**Background**

Laboratories that prepare samples in 96-well filter plates fill the plates, push the liquid through the filters and change the plates by hand. They need an automated microplate filter press workstation: a bench station that dispenses a reagent into the filter plate, then drives the liquid through with compressed air. It will stand in a robot work cell or be used on its own. The maker is a machining and sheet-metal workshop and will build 40 a year.

**Goals**

- Take filter plates 25.4 to 88.9 mm high and collection plates 10 to 50.8 mm high, with a standard footprint of 127.76 x 85.48 mm and wells at 9 mm pitch.
- Let a thin-jawed robot gripper or a hand load and remove either plate from above.
- Filter at up to 3.5 bar, with round wells up to 8 mm or square wells up to 8.2 mm, into a collection plate or to waste.
- Dispense 200 microlitres into each of the 96 wells within 2 minutes, repeatable to 5%, in every filter plate that the station accepts.
- Let the waste-catching part come out for rinsing without tools.

**Constraints**

- Bench space: 600 mm wide, 600 mm deep, 550 mm high, not counting plugs and hoses. Mass: at most 30 kg, for two people to lift.
- House air: 4.1 to 8.3 bar through 1/4 inch tube. The full filtration pressure is needed only at the top of that range.
- Mains: 115 or 230 V. Control: RS-232.
- Until the plates are closed together, no exposed moving part may push with more than 200 N.
- When the work cell's stop contact opens, the air must be released.
- Reagent parts must withstand water and 70% ethanol. Spills must be kept from the mains parts.
- Reagent arrives by a hose of 4 mm bore; waste leaves by hoses of 7 mm bore.
- No plastics moulds, casting patterns or sheet-metal press tools are to be made.

## Design

**Two plates, one way in**

The filter plate must sit above the collection plate during filtration, yet each has to be reached from above. If both nests ride on one carriage, the upper plate covers the lower. If the plates stay still and the press rolls over them, its rails must hold it down against the clamp force. I fix the press at the back and give each nest its own shuttle. Both travel 210 mm, which leaves 78 mm between a loaded nest and the press hood for gripper fingers.

The dispenser goes on the left. A gantry over the nests would block loading, whereas an arm can reach out, fill and withdraw. Press and dispenser side by side still fit the 600 mm width.

Each shuttle slides on acetal blocks under the lips of two channel rails. A 10 mm bore magnet-coupled rodless cylinder moves it, with 78.5 mm² x 0.41 MPa = 32 N. The cylinder pushes through screw heads with play, so it puts no side load on the carriage.

**Closing the stack**

The clamp must overcome air trying to part the head from the plate. I size for half the top supply, 4.15 bar. Round 8 mm wells have 96 x 50.3 = 4,825 mm², so the air pushes with 2,000 N. A 50 mm cylinder gives only 1,630 N at 8.3 bar. A 63 mm one gives 2,590 N, or 1.29 times the load; I want at least 1.2. An 80 mm bore would cover square wells too, but it could put 1.6 times the force into the plates and frame. I stay with 63 mm and limit the pressure on square wells.

The filter plate has to come down onto whatever is below it. Raising the lower nest would need a second actuator that bears the clamp force. Instead the filter plate sits in a sprung frame on four 8 mm posts, and the head pushes plate and frame down 39 mm. The frame lands on the lower nest, or on a taller collection plate. Four springs hold it up with about 17 N in all, rising to about 67 N (0.32 N/mm each).

Those levels set the stroke. The gasket must clear an 88.9 mm plate on the raised frame and still reach a 25.4 mm plate on the lowered one: 63.5 + 39 = 102.5 mm. I order 105 mm, which leaves 1.1 mm at the top and 1.4 mm at the bottom.

The head travels at 0.4 bar, 125 N, which still overcomes the springs. Its regulator rises to clamp pressure only once a position sensor reads the height of the closed stack.

The clamp force runs in a loop. Two 20 mm aluminium uprights and a crossbeam hold the cylinder. Below, a 10 x 50 mm rib under the deck takes most of the nest's load to the side bars, which the uprights are bolted to. In the rib I find 62,000 N mm over 3,090 mm³, or 20 MPa, at its cylinder hole. The beam is the weaker piece. Through the cylinder bolts only 44 mm of width and 14 mm of thickness are left, so 111,000 N mm gives 78 MPa, well below the 276 MPa yield of 6061-T6. The load returns with every plate, so fatigue at the bolt holes has yet to be worked out.

Wells run dry at different times, and an open one would rob the rest of pressure. Each outlet therefore gets a 0.2 mm capillary restrictor. A plain 1 mm hole would have 25 times the area. I estimate 125 litres a minute with every well empty, still to be tested.

**Filling eight wells at once**

A plate takes 96 x 200 microlitres = 19.2 ml. A 5 ml syringe would have to refill three times and need valves. I choose a valveless pump, whose ceramic piston turns as it strokes and opens inlet and outlet with a flat. Tilted 8 degrees on a 12.5 mm crank, it strokes 3.5 mm and moves 44 microlitres a turn. At 600 rpm a plate takes 44 s of pumping. An index sensor lets doses of part of a turn start from a known angle.

Eight needles at 9 mm pitch fill one column at a time. One lead screw lifts the arm and another pushes it out through a slot in the tower. At rest the needles hang over a polypropylene trough. From the inlet barb to the needle tips, reagent meets only ceramic, 316 steel, PTFE, PVDF, FEP and PEEK.

**Keeping liquid where it belongs**

With the lower nest empty, filtrate falls through its window into a tray with a sloping floor, which drips into a cup on the deck. The tray is a drawer on a runner, held by a ball plunger. The mains inlet and 24 V supply sit at the rear under their own cover, behind a 6 mm dam and drain slots.

**Making forty a year**

Without moulds, the press frame, head and filter frame are milled from 6061-T6, and the lower nest from 17-4PH stainless steel, aged to H1025 after milling, so I keep inside corners round and set-ups few. Base bars, pillars and brackets are sawn from bar and drilled in jigs. Deck and dispenser table are laser-cut plate. Covers are 1.5 mm 5052, laser-cut and folded, with reliefs at the bends; the back panel and pump cover are 304. Bushes, spring seats, the pump head and its bosses are turned. Manifold, trough and sliders are milled from plastic, and gaskets are cut from sheet. The ceramic parts are fired, then ground, with no threads. Needles and restrictors start as capillary tube.

I buy the cylinders, valves, regulators, motors, linear guide, power supply, sockets and shoulder-screw posts.

Assembly starts with the deck, rails, drain and upper drive, then the base bars close round them. Carriages, lower drive, tray and nests follow, then the uprights and the beam with its head. The air set and electrics go in behind the back panel. The dispenser housing, arm and pump come next. Leak tests precede the outer covers; the earth test follows them, since they are earthed through their screws.

**Against the brief**

- **Plate heights:** met; the tallest collection plate passes 1.2 mm under the frame.
- **Loading:** met. Above the lower nest's step a 14.35 mm plate shows 6.35 mm, enough for thin jaws but not fingers, and a 10 mm plate only 2 mm. Both long walls therefore have a notch 25 mm wide, down to the plate's seat, for fingers or for jaws up to 24 mm wide. The 4 mm floor left there sees 2,590 N x 128 mm / 8 over 101 mm³, or 410 MPa. That is too much for 6061-T6, so the nest is of 17-4PH, which yields at 1,000 MPa; its fatigue at the notches must be calculated too. Across the notches the floor bends by 41,400 N mm x 25 mm / (196,000 MPa x 203 mm⁴) = 0.026 rad, so its middle sags by 0.026 / 2 x 64 mm = 0.83 mm at most. The tray lies 1 mm below. If the tolerances of the pieces between add up to more than the 0.17 mm left, its rim must be lowered.
- **Filtration at 3.5 bar:** the clamp force suffices for round wells, with 1.53 times the separating force. Whether the gasket stays tight over the nest's sag isn't shown; if tests find leaks, the nest's floor must be stiffened. Missed for square 8.2 mm wells, where the ratio is 1.15; I limit those to 3.3 bar. Is that enough for the buyer? If not, it takes the 80 mm cylinder, with the frame recalculated, the clamp pressure capped to spare the plates, and travel at 0.3 bar, 151 N plus the head's weight, to stay under 200 N.
- **Filtering to plate or waste:** met; the nest's 110 x 72 mm window clears the outlets, whose centres span 99 x 63 mm. A 10 mm collection plate lies 6 mm below the filter plate's foot, so splashing between its wells is to be tested.
- **Dispensing time:** 44 s of pumping leaves over a minute for the arm's moves; to be tested.
- **Dose repeatability:** to be tested.
- **Every filter plate filled:** met. The needles rise 92 mm above the plate's seat and pass 92 - 88.9 = 3.1 mm over the tallest plate. With tower, slot, guide rods and lift screw 12 mm shorter they would stop at 80 mm, 8.9 mm too low.
- **Tray out without tools:** met; it needs 345 mm free in front.
- **Size:** met, 522 x 502 x 487 mm.
- **Mass:** about 27 kg by estimate; to be weighed.
- **Force before closing:** met by calculation. The head pushes with 125 N plus about 20 N of weight, the shuttles with 32 N, and the arm's drives with about 60 N, the lift only because its driver is trimmed to a fifth of the motor's 300 N.
- **Stop:** the contact cuts power to the valves and a dump valve vents the cylinders, the process valve the head. The head can then sink under its own weight, about 20 N against the 200 N allowed. Venting time is to be tested.
- **Supplies, control and hoses:** met by the 85 to 264 V supply, the sockets, the hose barbs and the 8 mm drain pipe.
- **Reagent resistance:** met by the materials from inlet to needles; the soft PVC waste hoses are to be tested with ethanol.
- **Spills:** to be tested.

One weak spot remains in the pump: it has no relief valve. Against a blocked line its drive could reach 400 N / 12.5 mm² = 32 MPa, so the line must never be shut off. Before release it needs one at its outlet that drains to the trough before the weakest tube or fitting gives way; its setting has to be worked out. The model doesn't yet have this valve, and it still has the 63 mm cylinder, without the changes that the 80 mm one would bring.

design.py (build123d, millimetres) builds the pieces and their assembly, and ends with product, the parts list, where each made piece names the folder of its shop programs. Its other words: bodies: what moves as one, the first standing still; joins: how the copies of a body hold; joints: a tree, each at 0 in the pose drawn; stops: copies that meet at the end of a range; loops: pins that close a linkage; couples: gears, screws, belts and cables; followers: pushed along until they touch; springs: their two ends; order: each copy with the way it comes from, and how far; show: about six seconds of the product at work; along: threaded on before the wire is fixed; yearly: how many are made in a year; spec: the ratings, loads, sizes and flows of such a product; harnesses: wires and cables with their ends, holds and runs, cut to length. Part 1 of 4:

FILE: design.py
"""Automated microplate filter press with a reagent dispenser."""
from math import cos, radians, sin, tan

from build123d import *


UP, DOWN, RIGHT, LEFT, REAR, FRONT = (0, 0, 1), (0, 0, -1), (1, 0, 0), (-1, 0, 0), (0, 1, 0), (0, -1, 0)
CUT, BOTH = Mode.SUBTRACT, (1, -1)
G18, UNF, UNC = 9.73, 6.35, 2.85  # G1/8 air ports, 1/4-28 flat-bottom liquid ports, 4-40 D-sub locks
PITCH = {2.5: 0.45, 3: 0.5, 4: 0.7, 5: 0.5, 6: 1, 8: 1.25, 10: 1, 14: 1, 16: 1.5, 20: 1, G18: 0.907, UNF: 0.907, UNC: 0.635}
CLEAR = {2.5: 2.9, 3: 3.4, 4: 4.5, 6: 6.6, 8: 9, 10: 10.2, 14: 14.2, 16: 16.3}
COUNTERBORE = {2.5: 5, 3: 6.5, 4: 8.5, 8: 14.5}
CLINCH_HOLE, STANDOFF_HOLE = 5.4, 4.2
PORT_DEPTH, PORT_THREAD = 7.5, 6
SHEET, BEND, STRAP = 1.5, 3, 2  # cover sheet, its outside bend radius, and the shuttles' sheet

# Base: x = 0 is the middle of the press, y = 0 the front edge
HALF, BACK, WING_X, WING_Y, CORNER = 126, 381, -392, 197, 5
FOOT_H, RIM_H, RIM_T, DECK_T = 16, 50, 15, 4
RIM_TOP = FOOT_H + RIM_H
DECK = RIM_TOP + DECK_T
INNER, RIM_X = HALF - RIM_T, HALF - RIM_T / 2
LEGS, LEG_D = [(92, 42), (-345, 45)], 20
RIM_FEET = [(95, 373.5), (-95, 373.5), (-360, 189.5)]
RIB_DOWELS, CORNER_DOWEL, CORNER_SCREWS = (24, 54), 47, (35, 59)  # heights of the frame's joints
DUCT_X, DUCT_Z, DUCT_D = -90, 36, 20  # the cable way under the deck
LINK_HOLE, REAR_DUCT_X = (-170, 120), -70

# Shuttles
PRESS_Y, TRAVEL, LOWER_Y, UPPER_Y = 320, 210, 130, 247
LOAD_Y = PRESS_Y - TRAVEL
INNER_RAIL, OUTER_RAIL, RAIL_Y, RAIL_L, RAIL_FLOOR = 63, 91, 33, 345, 3.5
RAIL_SCREWS = (22, 172, 322)
SLIDER_L, SLIDER_H, CHEEK_SLIDER, BAR_SLIDER = 36, 12.5, 21, 25
RIDE = DECK + RAIL_FLOOR + SLIDER_H  # underside of both carriages
DRIVE_Z, SLED_L, SLED_H, CAP_L, SLED_SCREW = 13.5, 38, 25, 10, (8, 15)  # rodless cylinders
PEG_D, PEG_PLAY, SLED_GAP = 5.5, 0.3, 0.8  # tie and yoke float between four screw heads on their sleds, which so take no side load
DRIVE_HALF = (TRAVEL + SLED_L) / 2 + CAP_L
BRACKET_W, BRACKET_T, BRACKET_H, BRACKET_SCREW, SENSOR_X, SENSOR_Z = 50, 10, 32.5, 19, 12, 9.5
BRACKET_Y = DRIVE_HALF + BRACKET_T / 2
SENSOR_GAP = 0.4  # set by the lock nut; aluminium is seen at 0.4 of the rated range
SENSOR_NOSE, SENSOR_TAIL = BRACKET_T + CAP_L - SENSOR_GAP, 10.4
YOKE_Y, YOKE_W, TIE_SCREW, STRAP_SCREW = -25, 2 * SLED_SCREW[1] - PEG_D - PEG_PLAY, 59.5, 8
LOWER_DRIVE_Y = PRESS_Y - TRAVEL / 2
UPPER_DRIVE_Y = LOWER_DRIVE_Y + YOKE_Y
RIB_Y, HANGER_Y = UPPER_DRIVE_Y + BRACKET_Y, UPPER_DRIVE_Y - BRACKET_Y
YOKE_DROP = RIDE - RIM_TOP + DRIVE_Z + SLED_H / 2 + SLED_GAP + STRAP

# Nests: SBS nest pockets for plates of 127.76 x 85.48
POCKET_L, POCKET_W, LEAD_IN, LEAD_ANGLE, LEAD_R, WELL = 128.4, 86.2, 6, 30, 1, 9
NEST_POCKET, NEST_STEP, NEST_LEAD_IN, NEST_NOTCH = 13, 5, 5, 25
NEST_L, NEST_W, NEST_H, NEST_SCREW = 149, 110, 17, (69.5, 50)
CHEEK_H, CHEEK_FOOT = 43, DECK + DRIVE_Z + SLED_H / 2 + SLED_GAP - RIDE
FRAME_L, FRAME_T, FRAME_Z, FRAME_POCKET = 202, 11, 99, 8
RECESS, RECESS_DEPTH, VENT, VENT_DEPTH = (126.5, 84.5), 1.5, (160, 40), 2  # under the frame, for the top of the collection plate
BAR_X, BAR_W, BAR_H, POST, POST_L = 80, 22, 12, (88, 42), 100
SEAT, SEAT_BORE = [(16, 4), (10.5, 13)], 8.2  # turned pieces: (diameter, length) of each step
# the sleeves in the springs keep the frame from cocking, and land on the seats if the lower nest is away
FRAME_BUSH, FRAME_BORE, GUIDE_D = [(10.035, FRAME_T + 2), (14, 1.5), (10.5, 29)], 8.3, 8
SPRING_D, SPRING_WIRE, SPRING_COILS, SPRING_FREE = 13, 1, 16, 95
SPRING_Z = BAR_H + SEAT[0][1]
SPRING_L, FRAME_TRAVEL = FRAME_Z - FRAME_BUSH[1][1] - SPRING_Z, FRAME_Z - CHEEK_H - NEST_H

# Waste tray: with its stand it is a drawer, which drains into a cup on the deck
TRAY_Y, TRAY_L, TRAY_W, TRAY_H, TRAY_WALL, TRAY_R, TRAY_RISE = 21, 345, 122, 26, 6, 4, 32
TRAY_Z = DECK + TRAY_RISE
FLOOR_HIGH, FLOOR_LOW, SUMP_Y = 23.5, 15, 315
STAND_T, STAND_H, STAND_SCREW = 8, 45, 13
RUNNER_T, TRAY_PLAY, CLEAT_H, CLEAT_SCREW, DETENT_Y, DETENT_D, DETENT_PROUD = 10, 0.5, 25, 32, 30, 3.5, 0.7
DRAIN, DRAIN_D, DRAIN_SEAT, DRAIN_DROP, DRAIN_RUN, DRAIN_R = (-40, 329), 8, 6, 42.5, 115, 24
CUP, CUP_MOUTH, CUP_THREAD, CLIP_REACH = [(16, 8), (14, 2.5), (25, TRAY_RISE - TRAY_PLAY)], (21, 20), 9, 12

# Press
UPRIGHT_T, TOE_Y, COLUMN_Y, JAW_Y, JAW_Z, JAW_CHAMFER = 20, 245, 312, 286, 280, 7
BEAM_Z, BEAM_T, RAM_SEAT, HEAD_RECESS, BOLT_SINK = 317, 20, 16, 2, 10.5
STROKE, HEAD_RISE = 105, 8  # for filter plates 25.4 to 88.9 high; without air the head hangs a little under its top stop
HEAD_DROP, RAM_L, RAM_PORT = STROKE - HEAD_RISE, STROKE + 46, 18
UPRIGHT_X = HALF - UPRIGHT_T / 2
FOOT_BOLTS, BEAM_BOLTS, CYLINDER_BOLT, FLANGE_BOLT = (285, 364), (305, 355), 30, 15
AIR_WAY = (96, 38)  # the head's hose slides through the beam here
HEAD_Z, HEAD_L, HEAD_W, NOZZLE_T, CHAMBER_T, LID_T, GASKET_T = 273, 144, 100, 10, 20, 6, 3
HEAD_SCREWS = [(x, y) for x in (-66, 0, 66) for y in (-44, 44)]
SEAL_TRACK, SEAL_T, SEAL_GROOVE = (114, 76), 2, 1.6
RESTRICTOR, RESTRICTOR_BORE, RESTRICTOR_SEAT = (1.6, 6), 0.2, (1.65, 4)  # 96 empty wells take 125 litres a minute at 4.15 bar
ELBOW_Y, ELBOW_OUT, ELBOW_LEG = -10, 18, 18
HOOD_TOP, HOOD_BACK, HOOD_SCREW = 487, 366, (335, 324)
COVER_TOP, COVER_FOOT, COVER_BACK, COVER_SCREW_Y, COVER_SCREWS = 397, 100, 446, 374, (149, 331)
CASE_TOP, CASE_BACK, CASE_SCREWS = 104, 492, (23, 85)
CASE_LIP, LIP_POINTS = 19, [(s * 90, CASE_BACK - 11) for s in BOTH]  # the socket wall is screwed to the case by a lip
PANEL_SCREWS, CHASSIS_SCREWS = (105, 295), [(x, 56) for x in (-90, 0, 90)]
PANEL_Y = BACK + SHEET

# Air set and electrics behind the back panel
AIR_Y, AIR_Z, FILTER_X, ISLAND_X, REGULATOR_X, VALVE_X = 25, 205, -78, -22, 39, 82
AIR_STUDS = [(ISLAND_X, AIR_Z + 38), (ISLAND_X, AIR_Z - 38), (REGULATOR_X - 15, AIR_Z - 24), (REGULATOR_X + 15, AIR_Z - 24)]
STATIONS = {"dump": -22.5, "upper": -7.5, "lower": 7.5, "ram": 22.5}  # the valves of the island
CLAMP_AT, CLAMP_STUD = (81, 141), 38  # the ram's own regulator: the head travels at 0.4 bar, 125 N, and clamps only at the stack's height
CLAMP_STUDS = [(CLAMP_AT[0], CLAMP_AT[1] + s * CLAMP_STUD) for s in BOTH]
WINDOW_W, WINDOW_H, GUARD_STUDS = 114, 72, [(s * 45, 150) for s in BOTH]
BOARD_L, BOARD_W, BOARD_T, BOARD_HOLE, STANDOFF_L = 110, 75, 1.6, (50, 32.5), 10
SUPPLY_AT, SUPPLY_SIZE, SUPPLY_SCREW, TIE_H, DAM_W, DAM_H = (-28, 57), (104, 62, 35), 27.5, 4.5, 203, 6
BAY_HALF, BAY_Y, BAY_H, BAY_FOOT, BAY_SCREW, BAY_BUSH, BUSH_HOLE = 84, 420, 76, (19, 30), (73, 16), (19, 55), 10  # the mains cover
EARTH_AT, BOND_POINTS, TOOTH_T = (33, 462), [(70, 45), (107, 125)], 0.5
INLET_AT, INLET_SCREW, SERIAL_AT, SERIAL_SCREW, STOP_AT = (54, 58), 20, (-105, 84), 12.5, (108, 70)
AIR_PORTS = [(-108, 62), (-108, 35), (108, 35)]  # supply, condensate, exhaust of the head

# Dispenser housing
BOX_X, BOX_Y, BOX_L, BOX_W, BOX_H = -255.5, 97, 255, 179, 130
PILLAR, PILLAR_H, TABLE_T, LEDGE = 20, 103, 6, 19
PILLARS = (BOX_L / 2 - SHEET - PILLAR / 2, BOX_W / 2 - SHEET - PILLAR / 2)
FACE_SCREWS, SIDE_SCREWS = [(5, 98), (-5, 4.5)], [(5, 98), (5, 4.5)]  # off the pillar's middle, height
TABLE_Z, BOX_TOP = DECK + PILLAR_H, DECK + BOX_H
TOWER_X, TOWER_Y, TOWER_L, TOWER_W, TOWER_H = -265, 139, 230, 94, 153
TAB_X, TAB_W, TAB_PLAY = 88, 12, 0.8  # the tower's front wall stands in two slots of the housing
TOWER_WALLS = [TOWER_Y + s * (TOWER_W - SHEET) / 2 for s in BOTH]
TROUGH_L, TROUGH_W, TROUGH_H, TROUGH_UNDER, TROUGH_STEP, TROUGH_R, TROUGH_EDGE = 175, 69, 65, 32, (42, 44), 8, 3
TROUGH_SCREWS, TROUGH_SINK, TROUGH_DRAIN = [(9.5, 28), (9.5, 158)], 9, (55, 41.5)

# Arm drive, about the underside of the lift plate
ARM_Y, LIFT_Z, LIFT_T, LIFT_DOWN, LIFT_UP, REACH, LEAD = 142, 241, 10, 22, 40, 148, 2  # at the top the needles clear a plate of 88.9 by 3.1
ROD_X, ROD_Y, ROD_D, CLIP_D, CLIP_GROOVE, ROD_THREAD = 70, 19, 7.9, 6, 0.8, 12
ROD_Z = TABLE_Z + TABLE_T
ROD_L, CLIP_Z = BOX_TOP + TOWER_H - SHEET - ROD_Z, LIFT_Z + LIFT_T + LIFT_UP - ROD_Z
LIFT_BUSH = [(14, LIFT_Z - LIFT_DOWN - ROD_Z), (12.035, LIFT_T)]
SCREW_Y, SCREW_Z, MOUNT_X, WING, BLOCK_X = -31, 28, (-80, -70), (-54, -46), -66
GUIDE_SCREWS, MOUNT_SCREWS, BLOCK_SCREW = (-40, 20, 80), [(-74, SCREW_Y - 6), (-74, SCREW_Y + 6)], (8, 7.5)
FLAG, FLAG_L, STOP_PIN, HOME = (87, ROD_Y), 60, (WING[1] + REACH + 2, -17), (-50, -17)
LIFT_HOME, POST_SCREW = 20, 5.5  # the flag pin leaves its sensor where the needles clear the trough and a plate of 72
HOME_Z = LIFT_Z + LIFT_T - FLAG_L + LIFT_HOME - ROD_Z
CARRIER_Z, ARM_Z, ARM_T, ARM_END = 20, 36, 10, 175
ARM_SCREWS, ARM_DOWELS, HOLDER_SCREWS = (-ROD_X - 6, -ROD_X + 6), (BLOCK_X - 16, BLOCK_X + 16), [(-6.5, 0), (-6.5, 11)]
CAP_SCREW_Y, CAP_T, NEMA11, NEMA17, MOUNT_GRIP, CARRIER_SINK = -17, 2.5, 11.5, 15.5, 7, 6.5
LIFT_CABLE, HOME_CABLE = (-55, -39), (FLAG[0], -30)

# Manifold, about the end of the arm
HOLDER_H, MANIFOLD_Y, MANIFOLD_SCREWS, MANIFOLD_SCREW_Z = 21, (-102, 9), (-61, -11), -16.5
BORE_X, BORE_Z, BORE_D, NEEDLE_BORE = -5, -26.5, 2.5, 0.3  # the needles jet at 2.4 m/s with the pump at 600 rpm
MANIFOLD_Z, NEEDLE_L, NEEDLE_SEAT = -32, 8.5, (1.55, 3.5)
# radius and place of lead-in, a groove that the manifold closes into, and tip
NEEDLE = [(0.65, 0), (0.8, 0.5), (0.8, 1.5), (0.7, 1.5), (0.7, 2.4), (0.8, 2.7), (0.8, 5.5), (0.35, NEEDLE_L)]
NEEDLES = [LOAD_Y - ARM_Y + WELL * (row - 3.5) for row in range(8)]

# Pump, about its axis at the face of the head plate
PUMP_AT, PUMP_FLOOR, PUMP_BASE_T, PUMP_W = (-214, 51.5, 240), -30, 10, 75
PUMP_FEET = [(x, y) for x in (-143.5, 0) for y in (-31, 31)]
PUMP_COVER_SCREWS, PUMP_COVER_Z, PLATE_SCREW, FACE_X, STAY_X, STAY_Y = (-132, -27), -24, (17.5, 23), -11, -68.9, 18
PUMP_BACK, CONDUIT_AT, CONDUIT_OUT, CONDUIT_SEAT, CONDUIT, PUMP_CABLE, TABLE_CABLE = -139, (-19, 31), 30, 7, (12, 9), (-156, -6), (-152, -6)
TILT, CRANK, PIN_X, MOTOR_FACE, STAY_T = 8, 12.5, -34, -34.5, 10
UNHOOK = 5.5  # the head is lowered so far to take the drive pin out of its ball
PUMP_STROKE = 2 * CRANK * sin(radians(TILT))  # 3.5 mm, 44 microlitres a turn
PUMP_HEAD, NECK_X = [(20, 17), (18.5, 2.5), (27, 28.5)], -13
SEAL_BORE, GLAND_THREAD, PORT_X, PORT_D, BOSS, BOSS_SEAT = (13, 12), 9, 17, 1.5, (14, 9), 11
LINER_X, LINER_D, LINER_L, PISTON_BORE, REAMER_ROOM = NECK_X + SEAL_BORE[1], 10.02, 24, 4, 0.6
LINER = [(LINER_D, LINER_L - 0.5), (9.7, REAMER_ROOM + 0.5)]  # its nose fills the bore to the floor
BORE_CLOSURE = 0.007  # the head, shrunk round the liner, narrows its bore
PISTON_PLAY, PISTON_LEAD = 0.004, (0.15, 0.4)  # the piston is lapped to its liner as that sits in the head
PISTON_D, PISTON_L, PISTON_X, FLAT_X, FLAT_L = PISTON_BORE - BORE_CLOSURE - PISTON_PLAY, 52.5, -30, 1, 10.5
PISTON_CAP, CAP_BORE = (8, 16), (4.1, 8)
LIP_SEAL, LIP_BORE, SEAL_WASHER = [(12.8, 0.5), (5, 1)], 3.9, (12.8, 1)
GLAND, GLAND_HEX, GLAND_BORE = [(12.5, 3), (14, 6), (12.5, 2)], (17, 5), 5.5
SPINDLE, SPINDLE_Z, SPINDLE_BORE, SET_SCREW_Z = [(16, 10), (30, 20)], -22, (21, 18), -17
INDEX_R = 14  # the set screw stands out so far, and passes a sensor at the end of each delivery stroke
STAY_TOP = INDEX_R + SENSOR_GAP + SENSOR_NOSE - BRACKET_T


# Features
def at(point, way=UP, x=None):
    """A place whose z axis points along way."""
    return Plane(point, x_dir=x, z_dir=way).location


def four(x, y):
    return [(i * x, j * y) for i in BOTH for j in BOTH]


def symmetric(half):
    return half + [(-u, *rest) for u, *rest in reversed(half)]


def on(points, z, way=UP):
    return [at((x, y, z), way) for x, y in points]


def block(x, y, z, mode=Mode.ADD):
    """A box between limits; a single number is a size about the origin."""
    spans = [s if isinstance(s, tuple) else (-s / 2, s / 2) for s in (x, y, z)]
    with Locations(tuple(sum(s) / 2 for s in spans)):
        Box(*(abs(b - a) for a, b in spans), mode=mode)


def rounds(steps, start=0, places=(Location(),), mode=Mode.ADD):
    """Cylinders end to end along z, each (diameter, length)."""
    for d, length in steps:
        with Locations(*[p * Pos(0, 0, start + length / 2) for p in places]):
            Cylinder(d / 2, length, mode=mode)
        start += length


def hexagon(flats, length, start=0, mode=Mode.ADD):
    with BuildSketch(Plane.XY.offset(start)) as s:
        RegularPolygon(flats / 2, 6, major_radius=False)
    extrude(s.sketch, length, mode=mode)


def drill(places, d, depth):
    rounds([(d, depth)], -depth, places, CUT)


def core(m):
    return round((m - PITCH[m]) * 20) / 20


def tap(places, m, depth):
    """A blind thread over its deeper core hole."""
    drill(places, m, depth)
    drill(places, core(m), depth + 3 * PITCH[m])


def liquid_port(places):
    drill(places, UNF, PORT_THREAD)
    drill(places, core(UNF), PORT_DEPTH)


def counterbore(places, m, depth, head):
    drill(places, CLEAR[m], depth)
    drill(places, COUNTERBORE[m], head)


def countersink(places, m, depth):
    drill(places, CLEAR[m], depth)
    with Locations(*places):
        Cone(m / 2, 1.12 * m, 0.62 * m, align=(Align.CENTER, Align.CENTER, Align.MAX), mode=CUT)


def corners(points, close=False):
    """A line through points (u, v) or (u, v, radius)."""
    with BuildLine() as line:
        Polyline(*[p[:2] for p in points], close=close)
        for u, v, radius in (p for p in points if len(p) == 3):
            fillet(line.vertices().sort_by_distance((u, v))[0], radius)
    return line.wire()


def profile(points, plane=Plane.XY):
    with BuildSketch(plane) as s:
        make_face(corners(points, True).edges())
    return s.sketch


def folded(points, plane=Plane.XY, t=SHEET):
    """The section of a bent sheet whose outside runs anticlockwise through points."""
    with BuildSketch(plane) as s:
        make_face(corners(points).offset_2d(t, side=Side.LEFT).edges())
    return s.sketch


def rounded(length, width, radius, z=0, centre=(0, 0)):
    with BuildSketch(Plane((*centre, z))) as s:
        RectangleRounded(length, width, radius)
    return s.sketch


def chamfered(length, width, height, corner):
    with BuildSketch() as s:
        Rectangle(length, width)
        chamfer(s.vertices(), corner)
    extrude(s.sketch, height)


# Base
RIMS = {"front": ((WING_X, HALF), (0, RIM_T)), "right": ((INNER, HALF), (RIM_T, BACK)),
        "left": ((-HALF, -INNER), (RIM_T, BACK)), "rear": ((-INNER, INNER), (BACK - RIM_T, BACK)),
        "end": ((WING_X, WING_X + RIM_T), (RIM_T, WING_Y)), "wing": ((WING_X + RIM_T, -HALF), (WING_Y - RIM_T, WING_Y)),
        "rib": ((-INNER, INNER), (RIB_Y - BRACKET_T / 2, RIB_Y + BRACKET_T / 2))}
RIM_AT = {name: Pos(sum(x) / 2, sum(y) / 2, FOOT_H + RIM_H / 2) for name, (x, y) in RIMS.items()}
DECK_SCREWS = ([(112, 7.5), (-384.5, 50), (-384.5, 150)] + [(x, y) for x in (-170, -330) for y in (11, 189.5)]
               + [(s * RIM_X, y) for s in BOTH for y in (26, 234)] + [(s * 42, y) for s in BOTH for y in (RIB_Y, 373.5)])
RAILS = [s * x for x in (INNER_RAIL, OUTER_RAIL) for s in BOTH]
RAIL_POINTS = [(x, RAIL_Y + y) for x in RAILS for y in RAIL_SCREWS]
RUNNER_POINTS = [(x, LOWER_DRIVE_Y + y) for x, y in four(BRACKET_SCREW, BRACKET_Y)]
HANGER_POINTS = [(s * BRACKET_SCREW, HANGER_Y) for s in BOTH]
PILLAR_POINTS = [(BOX_X + x, BOX_Y + y) for x, y in four(*PILLARS)]
RIB_JOINTS = [at((s * INNER, RIB_Y, z), (s, 0, 0)) for s in BOTH for z in RIB_DOWELS]
RIM_JOINTS = ([at((s * INNER, BACK - RIM_T / 2, CORNER_DOWEL), (s, 0, 0)) for s in BOTH]
              + [at((x, RIM_T, CORNER_DOWEL), FRONT) for x in (RIM_X, -RIM_X, WING_X + RIM_T / 2)])
RIM_HOLES = [at((x, y - RIM_T / 2, z), way) for x, y, way in ((HALF, BACK, RIGHT), (-HALF, BACK, LEFT), (-INNER, WING_Y, RIGHT), (WING_X, WING_Y, LEFT))
             for z in CORNER_SCREWS]
PIPE_CLIP = at((-RIM_X, TRAY_Y + DRAIN[1] - CLIP_REACH, FOOT_H), DOWN, FRONT)
LUG, LUG_SCREW = (BOX_X, BOX_Y - BOX_W / 2 + SHEET), 18
LUG_POINT = (LUG[0], LUG[1] + LUG_SCREW)
DISPENSER_BOARD = (-262, 85)


def rim(name, holes=(), threads=()):
    """A bar of the base frame, about its middle, drilled for the screws, feet and dowels that fall on it."""
    x, y = RIMS[name]

    def within(places):
        return [h for h in places if x[0] < (spot := (h * Pos(0, 0, -1)).position).X < x[1] and y[0] < spot.Y < y[1]]

    with BuildPart() as p, Locations(RIM_AT[name].inverse()):
        block(x, y, (FOOT_H, RIM_TOP))
        tap(within(on(DECK_SCREWS, RIM_TOP) + [PIPE_CLIP, *threads]), 3, 7.5)
        for place in within(on(RIM_FEET, FOOT_H, DOWN) + [h * Pos(0, 0, -RIM_T) for h in RIM_HOLES]):
            tap([place], 4, 11)
        for place in within(RIM_HOLES):
            countersink([place], 4, RIM_T)
        for place in within(RIB_JOINTS + RIM_JOINTS):
            drill([place], 5.98, 12)
        for place in within([h * Rot(180, 0, 0) for h in RIB_JOINTS + RIM_JOINTS]):
            drill([place], 6, 10)
        for hole in holes:
            drill(*hole)
    return p.part


def side_holes(s):
    return [(on([(s * RIM_X, y) for y in FOOT_BOLTS], RIM_TOP), CLEAR[6], RIM_H)]


def make_front_rim():
    with BuildPart() as p:
        add(rim("front"))
        chamfer(p.edges().filter_by(Axis.Z).group_by(Axis.Y)[0], CORNER)
    return p.part


def make_right_rim():
    return rim("right", side_holes(1), [at((HALF, COVER_SCREW_Y, CASE_SCREWS[0]), RIGHT)])


def make_left_rim():
    duct = ([at((-HALF, LINK_HOLE[1], DUCT_Z), LEFT)], DUCT_D, RIM_T)
    return rim("left", side_holes(-1) + [duct], [at((-HALF, COVER_SCREW_Y, CASE_SCREWS[0]), LEFT)])


def make_rear_rim():
    return rim("rear", [([at((REAR_DUCT_X, BACK, DUCT_Z), REAR)], DUCT_D, RIM_T)], [at((x, BACK, z), REAR) for x, z in CHASSIS_SCREWS])


def make_end_rim():
    return rim("end")


def make_wing_rim():
    return rim("wing")


def make_rib():  # carries the clamp load to the side rims, and the far end of the upper shuttle's cylinder
    y, z = RIMS["rib"][1][1], RIM_TOP - DRIVE_Z
    return rim("rib", [([at((0, y, z), REAR)], CLEAR[10], BRACKET_T), ([at((-SENSOR_X, y, z - SENSOR_Z), REAR)], 5, BRACKET_T),
                       ([at((DUCT_X, y, DUCT_Z), REAR)], DUCT_D, BRACKET_T)])


def make_deck():
    waist = HALF - UPRIGHT_T
    with BuildPart() as p:
        extrude(profile([(WING_X, CORNER), (WING_X + CORNER, 0), (HALF - CORNER, 0), (HALF, CORNER), (HALF, TOE_Y), (waist, TOE_Y),
                         (waist, BACK), (-waist, BACK), (-waist, TOE_Y), (-HALF, TOE_Y), (-HALF, WING_Y), (WING_X, WING_Y)]), DECK_T, UP)
        with BuildSketch():  # slots for the yoke
            with Locations(*[(s * (BAR_X - STRAP / 2), UPPER_DRIVE_Y) for s in BOTH]):
                SlotOverall(TRAVEL + YOKE_W + 8, 4, rotation=90)
        extrude(amount=DECK_T, mode=CUT)
        countersink(on(DECK_SCREWS, DECK_T), 3, DECK_T)
        drill(on(RAIL_POINTS, DECK_T), 3, DECK_T)
        drill(on(RUNNER_POINTS + HANGER_POINTS + PILLAR_POINTS + [LUG_POINT], DECK_T), CLEAR[4], DECK_T)
        drill([Pos(*DISPENSER_BOARD) * h for h in on(four(*BOARD_HOLE), DECK_T)], STANDOFF_HOLE, DECK_T)
        drill(on([LINK_HOLE], DECK_T), DUCT_D, DECK_T)
        drill(on([(DRAIN[0], TRAY_Y + DRAIN[1])], DECK_T), CLEAR[16], DECK_T)
        countersink(on(LEGS, DECK_T), 4, DECK_T)
    return p.part


def make_leg():
    with BuildPart() as p:
        rounds([(LEG_D, RIM_H)])
        tap(on([(0, 0)], RIM_H) + on([(0, 0)], 0, DOWN), 4, 11)
    return p.part


# Shuttles and nests
RAIL_SECTION = symmetric([(10, 0), (10, 10), (9, 11), (4.5, 11), (4.5, 8.5), (7.5, 8.5), (7.5, RAIL_FLOOR)])


def make_rail():
    with BuildPart() as p:
        extrude(profile(RAIL_SECTION, Plane.XZ), RAIL_L, REAR)
        countersink(on([(0, y) for y in RAIL_SCREWS], RAIL_FLOOR), 3, RAIL_FLOOR)
    return p.part


def make_slider():  # captive under the rail's lips
    with BuildPart() as p:
        block(14.6, SLIDER_L, (0, 4.7))
        block(8.4, SLIDER_L, (4.7, 7.9))
        block(20, SLIDER_L, (7.9, SLIDER_H))
        counterbore(on([(0, 0)], 0, DOWN), 3, SLIDER_H, 2)
    return p.part


def make_drive_bracket():
    with BuildPart() as p:
        block(BRACKET_W, BRACKET_T, (0, BRACKET_H))
        drill(on([(s * BRACKET_SCREW, 0) for s in BOTH], BRACKET_H), CLEAR[4], BRACKET_H)
        drill([at((0, BRACKET_T / 2, DRIVE_Z), REAR)], CLEAR[10], BRACKET_T)
        drill([at((SENSOR_X, BRACKET_T / 2, DRIVE_Z + SENSOR_Z), REAR)], 5, BRACKET_T)
    return p.part


def make_tie():  # joins the lower shuttle's cheeks, and is pushed by its sled
    with BuildPart() as p:
        extrude(rounded(127, YOKE_W, 2), STRAP)
        drill(on(four(TIE_SCREW, STRAP_SCREW), STRAP), CLEAR[3], STRAP)
    return p.part


def make_yoke():  # reaches up through the deck to the upper shuttle's bars
    section = [(-BAR_X, BAR_H), (-BAR_X, -YOKE_DROP, 2 * STRAP), (BAR_X, -YOKE_DROP, 2 * STRAP), (BAR_X, BAR_H)]
    with BuildPart() as p:
        extrude(folded(section, Plane.XZ, STRAP), YOKE_W / 2, both=True)
        drill([at((x, y, BAR_H / 2), (x, 0, 0)) for x, y in four(BAR_X, STRAP_SCREW)], CLEAR[3], STRAP)
    return p.part


def make_cheek():
    side = [(-39, 0), (39, 0), (39, 19, 7), (55, 35), (55, CHEEK_H), (-55, CHEEK_H), (-55, 35), (-39, 19, 7)]
    with BuildPart() as p:
        extrude(profile(side, Plane.YZ.offset(NEST_L / 2 - INNER_RAIL)), 19.5, LEFT)
        block((-8, 1), NEST_W, (CHEEK_FOOT, CHEEK_H), CUT)
        tap(on([(NEST_SCREW[0] - INNER_RAIL, s * NEST_SCREW[1]) for s in (-1, 0, 1)], CHEEK_H), 3, 7.5)
        tap(on([(0, s * CHEEK_SLIDER) for s in BOTH], 0, DOWN), 3, 6.5)
        drill(on([(TIE_SCREW - INNER_RAIL, s * STRAP_SCREW) for s in BOTH], CHEEK_FOOT), 3, CHEEK_FOOT)
    return p.part


def make_carriage_bar():
    with BuildPart() as p:
        chamfered(BAR_W, NEST_W, BAR_H, 2)
        drill(on([(POST[0] - OUTER_RAIL, s * POST[1]) for s in BOTH], BAR_H), 6, BAR_H)
        tap(on([(0, s * BAR_SLIDER) for s in BOTH], 0, DOWN), 3, 6.5)
        tap([at((-BAR_W / 2, end + y, BAR_H / 2), LEFT) for end, y in four(YOKE_Y, STRAP_SCREW)], 3, 7)
    return p.part


def plate_pocket(top, depth, lead_in, window):
    """An SBS nest: lead-in, relieved corners, and a ledge round a window."""
    block(POCKET_L, POCKET_W, (top - depth, top), CUT)
    extrude(rounded(POCKET_L, POCKET_W, LEAD_R, top - lead_in), lead_in, taper=-LEAD_ANGLE, mode=CUT)
    drill(on(four(POCKET_L / 2 - 1.2, POCKET_W / 2 - 1.2), top), 6, depth)
    extrude(rounded(*window, 3), top, mode=CUT)


NEST_POINTS = [(s * NEST_SCREW[0], row * NEST_SCREW[1]) for s in BOTH for row in (-1, 0, 1)]


def make_lower_nest():
    with BuildPart() as p:
        chamfered(NEST_L, NEST_W, NEST_H, 1)
        extrude(rounded(POCKET_L + 7, POCKET_W + 7, 3.5, NEST_H - NEST_STEP), NEST_STEP, mode=CUT)
        plate_pocket(NEST_H - NEST_STEP, NEST_POCKET - NEST_STEP, NEST_LEAD_IN, (110, 72))
        block(NEST_NOTCH, NEST_W, (NEST_H - NEST_POCKET, NEST_H), CUT)  # for fingers, through both long walls
        counterbore(on(NEST_POINTS, NEST_H), 3, NEST_H, 7.5)
    return p.part


def make_filter_frame():  # over a plain plate it lands on the lower nest; on a deep one its ledge bears round the wells, except at the vent in each end
    with BuildPart() as p:
        chamfered(FRAME_L, NEST_W, FRAME_T, 2)
        plate_pocket(FRAME_T, FRAME_POCKET, LEAD_IN, (112, 74))
        extrude(rounded(*RECESS, 3), RECESS_DEPTH, mode=CUT)
        extrude(rounded(*VENT, 7), VENT_DEPTH, mode=CUT)
        drill(on(four(*POST), FRAME_T), 10, FRAME_T)
    return p.part


def sleeve(steps, bore):
    with BuildPart() as p:
        rounds(steps)
        rounds([(bore, sum(length for _, length in steps))], mode=CUT)
    return p.part


def make_spring_seat():
    return sleeve(SEAT, SEAT_BORE)


def make_frame_bush():
    return sleeve(FRAME_BUSH, FRAME_BORE)


def make_spring():
    return sleeve([(SPRING_D, SPRING_L)], SPRING_D - 2 * SPRING_WIRE)


def make_waste_tray():
    basin, channel = TRAY_W - 2 * TRAY_WALL, BRACKET_H + RUNNER_T - TRAY_RISE
    slope = [(TRAY_WALL, FLOOR_LOW), (SUMP_Y, FLOOR_LOW), (TRAY_WALL, FLOOR_HIGH)]
    with BuildPart() as p:
        block(TRAY_W, (0, TRAY_L), (0, TRAY_H))
        extrude(rounded(basin, TRAY_L - 2 * TRAY_WALL, TRAY_R, FLOOR_LOW, (0, TRAY_L / 2)), TRAY_H, mode=CUT)
        extrude(profile(slope, Plane.YZ), basin / 2 + 1, both=True)
        block(TRAY_W, (0, STAND_T), (0, STAND_H - TRAY_RISE), CUT)
        block(BRACKET_W + TRAY_PLAY, (0, TRAY_L), (0, channel), CUT)
        drill(on([(0, DETENT_Y)], channel, DOWN), 2.9, 1.5)
        tap(on([(s * CLEAT_SCREW, STAND_T + BRACKET_T / 2) for s in BOTH], 0, DOWN), 4, 11)
        extrude(rounded(24, 24, 7, 0, DRAIN), 2, mode=CUT)  # leaves a drip nose round the drain
        rounds([(DRAIN_D + 3, 2)], 0, on([DRAIN], 0))
        drill(on([DRAIN], FLOOR_LOW), DRAIN_D, FLOOR_LOW)
    return p.part


def make_tray_stand():
    half = [(39, TRAY_PLAY), (39, TRAY_RISE, 6.5), (TRAY_W / 2, TRAY_RISE), (TRAY_W / 2, STAND_H)]
    with BuildPart() as p:
        extrude(profile(symmetric(half), Plane.XZ), STAND_T, REAR)
        drill([at((0, 0, STAND_SCREW), FRONT)], CLEAR[4], STAND_T)
    return p.part


def make_cleat():  # holds the stand to the tray, and hooks under the runner's nose
    with BuildPart() as p:
        block(2 * CLEAT_SCREW + 12, (0, BRACKET_T), (-CLEAT_H, 0))
        drill(on([(s * CLEAT_SCREW, BRACKET_T / 2) for s in BOTH], 0), CLEAR[4], CLEAT_H)
        drill([at((0, 0, STAND_SCREW - TRAY_RISE), FRONT)], 4, BRACKET_T)
    return p.part


def make_tray_runner():  # joins the lower shuttle's brackets
    with BuildPart() as p:
        block(BRACKET_W, (STAND_T, LOWER_DRIVE_Y + DRIVE_HALF + BRACKET_T - TRAY_Y), (0, RUNNER_T))
        drill(on([(x, y - TRAY_Y) for x, y in RUNNER_POINTS], RUNNER_T), 4, RUNNER_T)
        drill(on([(0, DETENT_Y)], RUNNER_T), 6, RUNNER_T)
    return p.part


def make_drain_cup():
    with BuildPart() as p:
        add(sleeve(CUP, core(G18)))
        drill(on([(0, 0)], sum(length for _, length in CUP)), *CUP_MOUTH)
        drill(on([(0, 0)], 0, DOWN), G18, CUP_THREAD)
    return p.part


def make_drain_pipe():  # its free end takes the waste hose
    with BuildPart() as p:
        with BuildSketch():
            Circle(DRAIN_D / 2)
            Circle(DRAIN_D / 2 - 1, mode=CUT)
        sweep(path=Plane.XZ * corners([(0, 0), (0, -DRAIN_DROP, DRAIN_R), (-DRAIN_RUN, -DRAIN_DROP)]))
    return p.part


# Press
def make_right_upright():  # about its outer rear lower corner
    side = [(BACK, RIM_TOP), (BACK, BEAM_Z), (JAW_Y, BEAM_Z), (JAW_Y, JAW_Z + 6), (COLUMN_Y, JAW_Z - 2, 12),
            (COLUMN_Y, 106, 16), (TOE_Y, 95, 12), (TOE_Y, RIM_TOP)]
    nose = [(HALF, JAW_Y), (HALF, JAW_Y + JAW_CHAMFER), (HALF - JAW_CHAMFER, JAW_Y)]
    origin = Pos(-HALF, -BACK, -RIM_TOP)
    with BuildPart() as p, Locations(origin):
        extrude(origin * profile(side, Plane.YZ.offset(HALF)), UPRIGHT_T, LEFT)
        extrude(origin * profile(nose, Plane.XY.offset(JAW_Z)), BEAM_Z - JAW_Z, UP, mode=CUT)
        tap(on([(RIM_X, y) for y in FOOT_BOLTS], RIM_TOP, DOWN), 6, 17)
        tap(on([(UPRIGHT_X, y) for y in BEAM_BOLTS], BEAM_Z), 8, 17.5)
        tap([at((UPRIGHT_X, BACK, z), REAR) for z in PANEL_SCREWS], 4, 10)
        tap([at((HALF, COVER_SCREW_Y, z), RIGHT) for z in (CASE_SCREWS[1], COVER_SCREWS[0])], 3, 7.5)
    return p.part


def make_left_upright():
    return mirror(make_right_upright(), Plane.YZ)


def make_beam():
    end, ear, back = HALF - SHEET, HOOD_BACK + 1 - PRESS_Y, BACK - PRESS_Y
    half = [(104, -42), (end, -22), (end, ear, 7), (HALF, ear + 2.5), (HALF, back)]
    with BuildPart() as p:
        extrude(profile(symmetric(half)), BEAM_T, UP)
        extrude(rounded(76, 30, 8), BEAM_T, mode=CUT)
        block(HEAD_L + 4, 2 * back, (0, HEAD_RECESS), CUT)
        block(79, 2 * back, (RAM_SEAT, BEAM_T), CUT)
        counterbore(on(four(CYLINDER_BOLT, CYLINDER_BOLT), 0, DOWN), 8, BEAM_T, BOLT_SINK)
        drill(on([(s * UPRIGHT_X, y - PRESS_Y) for s in BOTH for y in BEAM_BOLTS], BEAM_T), CLEAR[8], BEAM_T)
        with Locations(*on([AIR_WAY], BEAM_T), *on([AIR_WAY], 0, DOWN)):
            CounterSinkHole(DUCT_D / 2, DUCT_D / 2 + 2, BEAM_T, 90)
        for x, y, z in ((end, *HOOD_SCREW), (HALF, COVER_SCREW_Y, COVER_SCREWS[1])):
            tap([at((s * x, y - PRESS_Y, z - BEAM_Z), (s, 0, 0)) for s in BOTH], 3, 7.5)
    return p.part


WELLS = [(WELL * (column - 5.5), WELL * (row - 3.5)) for column in range(12) for row in range(8)]


def make_nozzle_plate():
    with BuildPart() as p:
        chamfered(HEAD_L, HEAD_W, NOZZLE_T, 3)
        drill(on(WELLS, NOZZLE_T), *RESTRICTOR_SEAT)
        drill(on(WELLS, NOZZLE_T), 1, NOZZLE_T)
        drill(on(WELLS, 0, DOWN), 3, 4)
        countersink(on(HEAD_SCREWS, 0, DOWN), 4, NOZZLE_T)
    return p.part


def make_restrictor():  # one a well limits the air that empty wells take; the air holds it on its seat
    return sleeve([RESTRICTOR], RESTRICTOR_BORE)


def make_face_gasket():
    with BuildPart() as p:
        extrude(rounded(122, 78, 4), GASKET_T)
        drill(on(WELLS, GASKET_T), 3, GASKET_T)
    return p.part


def seal_track(width):
    with BuildSketch() as s:
        RectangleRounded(*(size + width for size in SEAL_TRACK), 11 + width / 2)
        RectangleRounded(*(size - width for size in SEAL_TRACK), 11 - width / 2, mode=CUT)
    return s.sketch


def make_air_chamber():
    port = [at((HEAD_L / 2, ELBOW_Y, CHAMBER_T / 2), RIGHT)]
    with BuildPart() as p:
        chamfered(HEAD_L, HEAD_W, CHAMBER_T, 3)
        extrude(rounded(106, 68, 7), 14, mode=CUT)
        extrude(seal_track(4), SEAL_GROOVE, mode=CUT)
        drill(on(HEAD_SCREWS, CHAMBER_T), CLEAR[4], CHAMBER_T)
        tap(port, G18, 8)
        drill(port, 5.5, 19)
    return p.part


def make_chamber_seal():  # squeezed by a fifth
    with BuildPart() as p:
        extrude(seal_track(2.5), SEAL_T)
    return p.part


def make_head_lid():
    with BuildPart() as p:
        chamfered(HEAD_L, HEAD_W, LID_T, 3)
        drill(on(HEAD_SCREWS, LID_T), 4, LID_T)
        countersink(on([(s * FLANGE_BOLT, 0) for s in BOTH], 0, DOWN), 6, LID_T)
    return p.part


HOOD = [(-HALF, 0), (-HALF, -81, 25), (0, -154, 200), (HALF, -81, 25), (HALF, 0)]
COVER = [(COVER_BACK - HOOD_BACK, 0), (COVER_BACK - HOOD_BACK, COVER_TOP - COVER_FOOT, 35), (0, COVER_TOP - COVER_FOOT)]


def make_hood():
    with BuildPart() as p:
        extrude(folded(HOOD), HOOD_TOP - BEAM_Z, UP)
        drill([at((s * HALF, HOOD_SCREW[0] - HOOD_BACK, HOOD_SCREW[1] - BEAM_Z), (s, 0, 0)) for s in BOTH], CLEAR[3], SHEET)
    return p.part


def make_hood_top():
    with BuildPart() as p:
        extrude(folded([(0, COVER_TOP - HOOD_TOP), (0, 0, BEND), (-150, 0)], Plane.YZ), HALF, both=True)
        extrude(profile(HOOD) - folded(HOOD), HOOD_TOP - COVER_TOP, DOWN, mode=Mode.INTERSECT)
    return p.part


def make_rear_cover():
    with BuildPart() as p:
        extrude(folded(COVER, Plane.YZ), HALF + SHEET, both=True)
        with BuildSketch(Plane.XZ):  # vents
            with Locations((0, 225)), GridLocations(10, 0, 15, 1):
                SlotOverall(36, 3, rotation=90)
        extrude(amount=HOOD_BACK - COVER_BACK, mode=CUT)
    return p.part


def make_rear_cover_side():
    with BuildPart() as p:
        extrude(profile(COVER + [(0, 0)], Plane.YZ) - folded(COVER, Plane.YZ), SHEET, RIGHT)
        drill([at((SHEET, COVER_SCREW_Y - HOOD_BACK, z - COVER_FOOT), RIGHT) for z in COVER_SCREWS], CLEAR[3], SHEET)
    return p.part


PRESS_BOARD = at((-52, BACK + STANDOFF_L, 293), REAR, LEFT)


def make_back_panel():
    with BuildPart() as p:
        block(2 * HALF - 1, (0, SHEET), (0, BEAM_Z + BEAM_T - DECK))
        block(WINDOW_W, (0, SHEET), (0, WINDOW_H), CUT)
        block(DAM_W + 1, (0, SHEET), (0, 20), CUT)
        drill([at((s * UPRIGHT_X, SHEET, z - DECK), REAR) for s in BOTH for z in PANEL_SCREWS], CLEAR[4], SHEET)
        drill([at((x, SHEET, z - DECK), REAR) for x, z in AIR_STUDS + CLAMP_STUDS + GUARD_STUDS + BOND_POINTS[1:]], 4, SHEET)
        drill([Pos(0, -BACK, -DECK) * PRESS_BOARD * h for h in on(four(*BOARD_HOLE), 0)], STANDOFF_HOLE, STANDOFF_L)
    return p.part


def make_splash_guard():  # shuts the back panel's window behind the tray, and drips in front of the dam
    with BuildPart() as p:
        extrude(folded([(-9, 32), (SHEET, 42.5, BEND), (SHEET, WINDOW_H + 15)], Plane.YZ), WINDOW_W / 2 + 4, both=True)
        for s in BOTH:
            block((s * (WINDOW_W / 2 - 1), s * WINDOW_W), 30, (0, 49), CUT)
        drill([at((x, SHEET, z - DECK), REAR) for x, z in GUARD_STUDS], CLEAR[4], SHEET)
    return p.part


EARTHS = on([EARTH_AT], FOOT_H + SHEET) + [at((x, PANEL_Y, z), REAR) for x, z in BOND_POINTS]
INLET, SERIAL, STOP, *UNIONS = (at((x, CASE_BACK, z), REAR, LEFT) for x, z in (INLET_AT, SERIAL_AT, STOP_AT, *AIR_PORTS))
SUPPLY = at((SUPPLY_AT[0], CASE_BACK - SHEET, SUPPLY_AT[1]), FRONT, RIGHT)
SUPPLY_HOLES = [SUPPLY * at((s * SUPPLY_SCREW, 0, -SHEET), DOWN) for s in BOTH]
BAY, BAY_POINTS = Pos(0, BAY_Y, FOOT_H + SHEET), [(s * BAY_SCREW[0], BAY_SCREW[1]) for s in BOTH]
BAY_HOLES, BAY_OUTLET = [BAY * h for h in on(BAY_POINTS, -SHEET, DOWN)], at((-BAY_HALF, *BAY_BUSH), LEFT)
BAY_SECTION = symmetric([(BAY_HALF - BAY_FOOT[0], 0), (BAY_HALF, 0, BEND), (BAY_HALF, BAY_H, BEND)])


def make_chassis():  # floor and socket wall of the rear case; its front edge is a dam against spills on the deck
    wall, top = (CASE_BACK - SHEET, CASE_BACK), CASE_TOP - SHEET
    section = [(BACK, DECK + DAM_H), (BACK, FOOT_H, BEND), (CASE_BACK, FOOT_H, BEND), (CASE_BACK, top, BEND), (CASE_BACK - CASE_LIP, top)]
    origin = Pos(0, -BACK, -FOOT_H)
    with BuildPart() as p, Locations(origin):
        extrude(origin * folded(section, Plane.YZ), HALF - SHEET, both=True)
        for s in BOTH:
            block((s * DAM_W / 2, s * HALF), (BACK, PANEL_Y), (DECK - 0.5, DECK + DAM_H), CUT)
        drill([at((x, BACK, z), FRONT) for x, z in CHASSIS_SCREWS] + SUPPLY_HOLES, CLEAR[3], SHEET)
        drill([at((REAR_DUCT_X, BACK, DUCT_Z), FRONT)], DUCT_D + 4, SHEET)
        for (x, z), w, h, screw in ((INLET_AT, 28, 48, INLET_SCREW), (SERIAL_AT, 19, 11, SERIAL_SCREW)):
            block((x - w / 2, x + w / 2), wall, (z - h / 2, z + h / 2), CUT)
            drill([at((x + s * screw, CASE_BACK, z), REAR) for s in BOTH], CLEAR[3], SHEET)
        for places, d in ((UNIONS, CLEAR[14]), ([STOP], CLEAR[16]), (BAY_HOLES, CLEAR[4]), (EARTHS[:2], 4), (on(LIP_POINTS, top), CLINCH_HOLE)):
            drill(places, d, SHEET)
        for x in range(-96, 97, 32):  # drains in front of the mains cover
            block((x - 12, x + 12), (BAY_Y - 8, BAY_Y - 5), (FOOT_H, FOOT_H + SHEET), CUT)
        for x in range(-56, 15, 10):  # vents under the supply
            block((x, x + 3), (456, 480), (FOOT_H, FOOT_H + SHEET), CUT)
    return p.part


def make_mains_cover():  # shuts inlet and supply off from the wet side and the air set
    depth = CASE_BACK - SHEET - BAY_Y - 0.5
    with BuildPart() as p:
        extrude(folded(BAY_SECTION, Plane.XZ), depth, REAR)
        block(2 * BAY_HALF, (BAY_FOOT[1], depth), (0, BEND + 1), CUT)
        drill(on(BAY_POINTS, SHEET), CLINCH_HOLE, SHEET)
        drill([BAY_OUTLET], BUSH_HOLE, SHEET)
    return p.part


def make_mains_cover_wall():
    with BuildPart() as p:
        extrude(profile(BAY_SECTION, Plane.XZ) - folded(BAY_SECTION, Plane.XZ), SHEET, REAR)
    return p.part


def make_rear_case():
    side, top = HALF + SHEET, CASE_TOP - FOOT_H
    with BuildPart() as p:
        extrude(folded([(side, 0), (side, top, BEND), (-side, top, BEND), (-side, 0)], Plane.XZ), CASE_BACK - HOOD_BACK, REAR)
        block(2 * side, (0, COVER_BACK - HOOD_BACK + 0.5), (COVER_FOOT - FOOT_H - 0.5, top), CUT)
        drill([at((s * side, COVER_SCREW_Y - HOOD_BACK, z - FOOT_H), (s, 0, 0)) for s in BOTH for z in CASE_SCREWS], CLEAR[3], SHEET)
        drill(on([(x, y - HOOD_BACK) for x, y in LIP_POINTS], top), CLEAR[4], SHEET)
    return p.part


def board():
    with BuildPart() as p:
        block(BOARD_L, BOARD_W, (0, BOARD_T))
        drill(on(four(*BOARD_HOLE), BOARD_T), 3.2, BOARD_T)
    return p.part


def make_press_board():
    return board()


def make_dispenser_board():
    return board()


# Dispenser housing
LIFT_ON_BOX = Pos(TOWER_X - BOX_X, ARM_Y - BOX_Y)
PUMP_ON_BOX = Pos(PUMP_AT[0] - BOX_X, PUMP_AT[1] - BOX_Y)
SENSOR_POST = (FLAG[0], FLAG[1] - 3 - SENSOR_GAP - SENSOR_NOSE)
POST_POINTS = [(SENSOR_POST[0] + s * POST_SCREW, SENSOR_POST[1] + 5) for s in BOTH]


def make_right_pillar():  # front right and rear left
    with BuildPart() as p:
        block(PILLAR, PILLAR, (0, PILLAR_H))
        tap(on([(0, 0)], PILLAR_H) + on([(0, 0)], 0, DOWN), 4, 11.5)
        tap([at((x, -PILLAR / 2, z), FRONT) for x, z in FACE_SCREWS] + [at((PILLAR / 2, y, z), RIGHT) for y, z in SIDE_SCREWS], 3, 7.5)
    return p.part


def make_left_pillar():
    return mirror(make_right_pillar(), Plane.YZ)


def make_lug():  # behind the middle screw of the housing's front
    with BuildPart() as p:
        block(10, (0, 25), (0, 10))
        tap([at((0, 0, FACE_SCREWS[1][1]), FRONT)], 3, 7.5)
        drill(on([(0, LUG_SCREW)], 10), 4, 10)
    return p.part


def make_table():
    with BuildPart() as p:
        extrude(rounded(BOX_L - 4, BOX_W - 4, 2), TABLE_T)
        countersink(on(four(*PILLARS), TABLE_T), 4, TABLE_T)
        drill(on([(BOX_L / 2 - LEDGE + x, y - BOX_W / 2) for x, y in TROUGH_SCREWS], TABLE_T), 4, TABLE_T)
        drill([PUMP_ON_BOX * Pos(*TABLE_CABLE, TABLE_T)], DUCT_D, TABLE_T)
        for points, d in (([(s * ROD_X, ROD_Y) for s in BOTH] + POST_POINTS, CLEAR[4]), ([(0, ROD_Y)], 22.5), ([FLAG], 8),
                          ([(x, ROD_Y + y) for x, y in four(NEMA17, NEMA17)], CLEAR[3]), ([LIFT_CABLE, HOME_CABLE], DUCT_D)):
            drill([LIFT_ON_BOX * h for h in on(points, TABLE_T)], d, TABLE_T)
    return p.part

def make_housing():
    x, y, relief = BOX_L / 2, BOX_W / 2, BEND + SHEET
    with BuildPart() as p:
        extrude(folded([(y, 0), (y, BOX_H, BEND), (-y, BOX_H, BEND), (-y, 0)], Plane.YZ), x, both=True)
        block((-x, relief - x), BOX_W, (BOX_H - relief, BOX_H), CUT)
        extrude(folded([(0, BOX_H), (-x, BOX_H, BEND), (-x, 0)], Plane.XZ), y - SHEET - 0.3, both=True)
        for s in BOTH:
            block((-x, relief - x), (s * y, s * (y - relief)), (BOX_H - relief, BOX_H), CUT)
        block((x - LEDGE, x), BOX_W, (PILLAR_H + TABLE_T, BOX_H), CUT)
        extrude(rounded(200, 80, 6, BOX_H - SHEET, (TOWER_X - BOX_X, TOWER_Y - BOX_Y - 2)), SHEET, mode=CUT)
        with Locations(*[(TOWER_X - BOX_X + s * TAB_X, TOWER_WALLS[1] - BOX_Y, BOX_H) for s in BOTH]):
            block(TAB_W + TAB_PLAY, SHEET + TAB_PLAY, (-SHEET, 0), CUT)
        drill([PUMP_ON_BOX * h for h in on(PUMP_FEET, BOX_H)], CLINCH_HOLE, SHEET)
        drill([PUMP_ON_BOX * Pos(*PUMP_CABLE, BOX_H)], CONDUIT[0] + 0.4, SHEET)
        drill(HOUSING_HOLES, CLEAR[3], SHEET)
    return p.part


HOUSING_HOLES = [at((i * (PILLARS[0] + x), j * BOX_W / 2, z), (0, j, 0)) for i, j in four(1, 1) for x, z in FACE_SCREWS]
HOUSING_HOLES.append(at((0, -BOX_W / 2, FACE_SCREWS[1][1]), FRONT))
SIDE_HOLES = [at((0, s * (PILLARS[1] - y), z), RIGHT) for s in BOTH for y, z in SIDE_SCREWS]


def make_side_panel():
    with BuildPart() as p:
        block((-SHEET, 0), BOX_W - 2 * SHEET - 0.6, (0, PILLAR_H + TABLE_T))
        drill(SIDE_HOLES, CLEAR[3], SHEET)
    return p.part


TOWER = symmetric([(TOWER_L / 2, 0), (TOWER_L / 2, TOWER_H - 16, BEND), (TOWER_L / 2 - 27, TOWER_H, BEND)])
SLOT = (37, 129)


def make_tower():
    arm = ARM_Y - TOWER_Y
    with BuildPart() as p:
        extrude(folded(TOWER, Plane.XZ), TOWER_W / 2, both=True)
        block((0, TOWER_L), (arm - 13, arm + 13), SLOT, CUT)
        for y, d in ((ROD_Y, CLEAR[4]), (0, 20), (CAP_SCREW_Y, CLINCH_HOLE)):  # the middle holes reach the arm's screws
            drill(on([(s * ROD_X, arm + y) for s in BOTH], TOWER_H), d, SHEET)
    return p.part


def make_tower_wall():
    with BuildPart() as p:
        extrude(profile(TOWER, Plane.XZ) - folded(TOWER, Plane.XZ), SHEET / 2, both=True)
    return p.part


def make_tower_front():
    with BuildPart() as p:
        add(make_tower_wall())
        with Locations((TAB_X, 0), (-TAB_X, 0)):
            block(TAB_W, SHEET, (-4, 0))
    return p.part


def make_slot_guard():
    with BuildPart() as p:
        block((-SHEET, 0), 50, (SLOT[0] - 12, SLOT[1] + 5))
        block((-SHEET, 0), ARM_T + 3, SLOT, CUT)
    return p.part


def make_tower_cap():
    middle = (0, (ROD_Y + CAP_SCREW_Y) / 2)
    with BuildPart() as p:
        extrude(rounded(24, 50, 2, 0, middle), CAP_T)
        rounds([(14, 2)], CAP_T, on([middle], 0))
        drill(on([(0, ROD_Y), (0, CAP_SCREW_Y)], CAP_T), CLEAR[4], CAP_T)
    return p.part
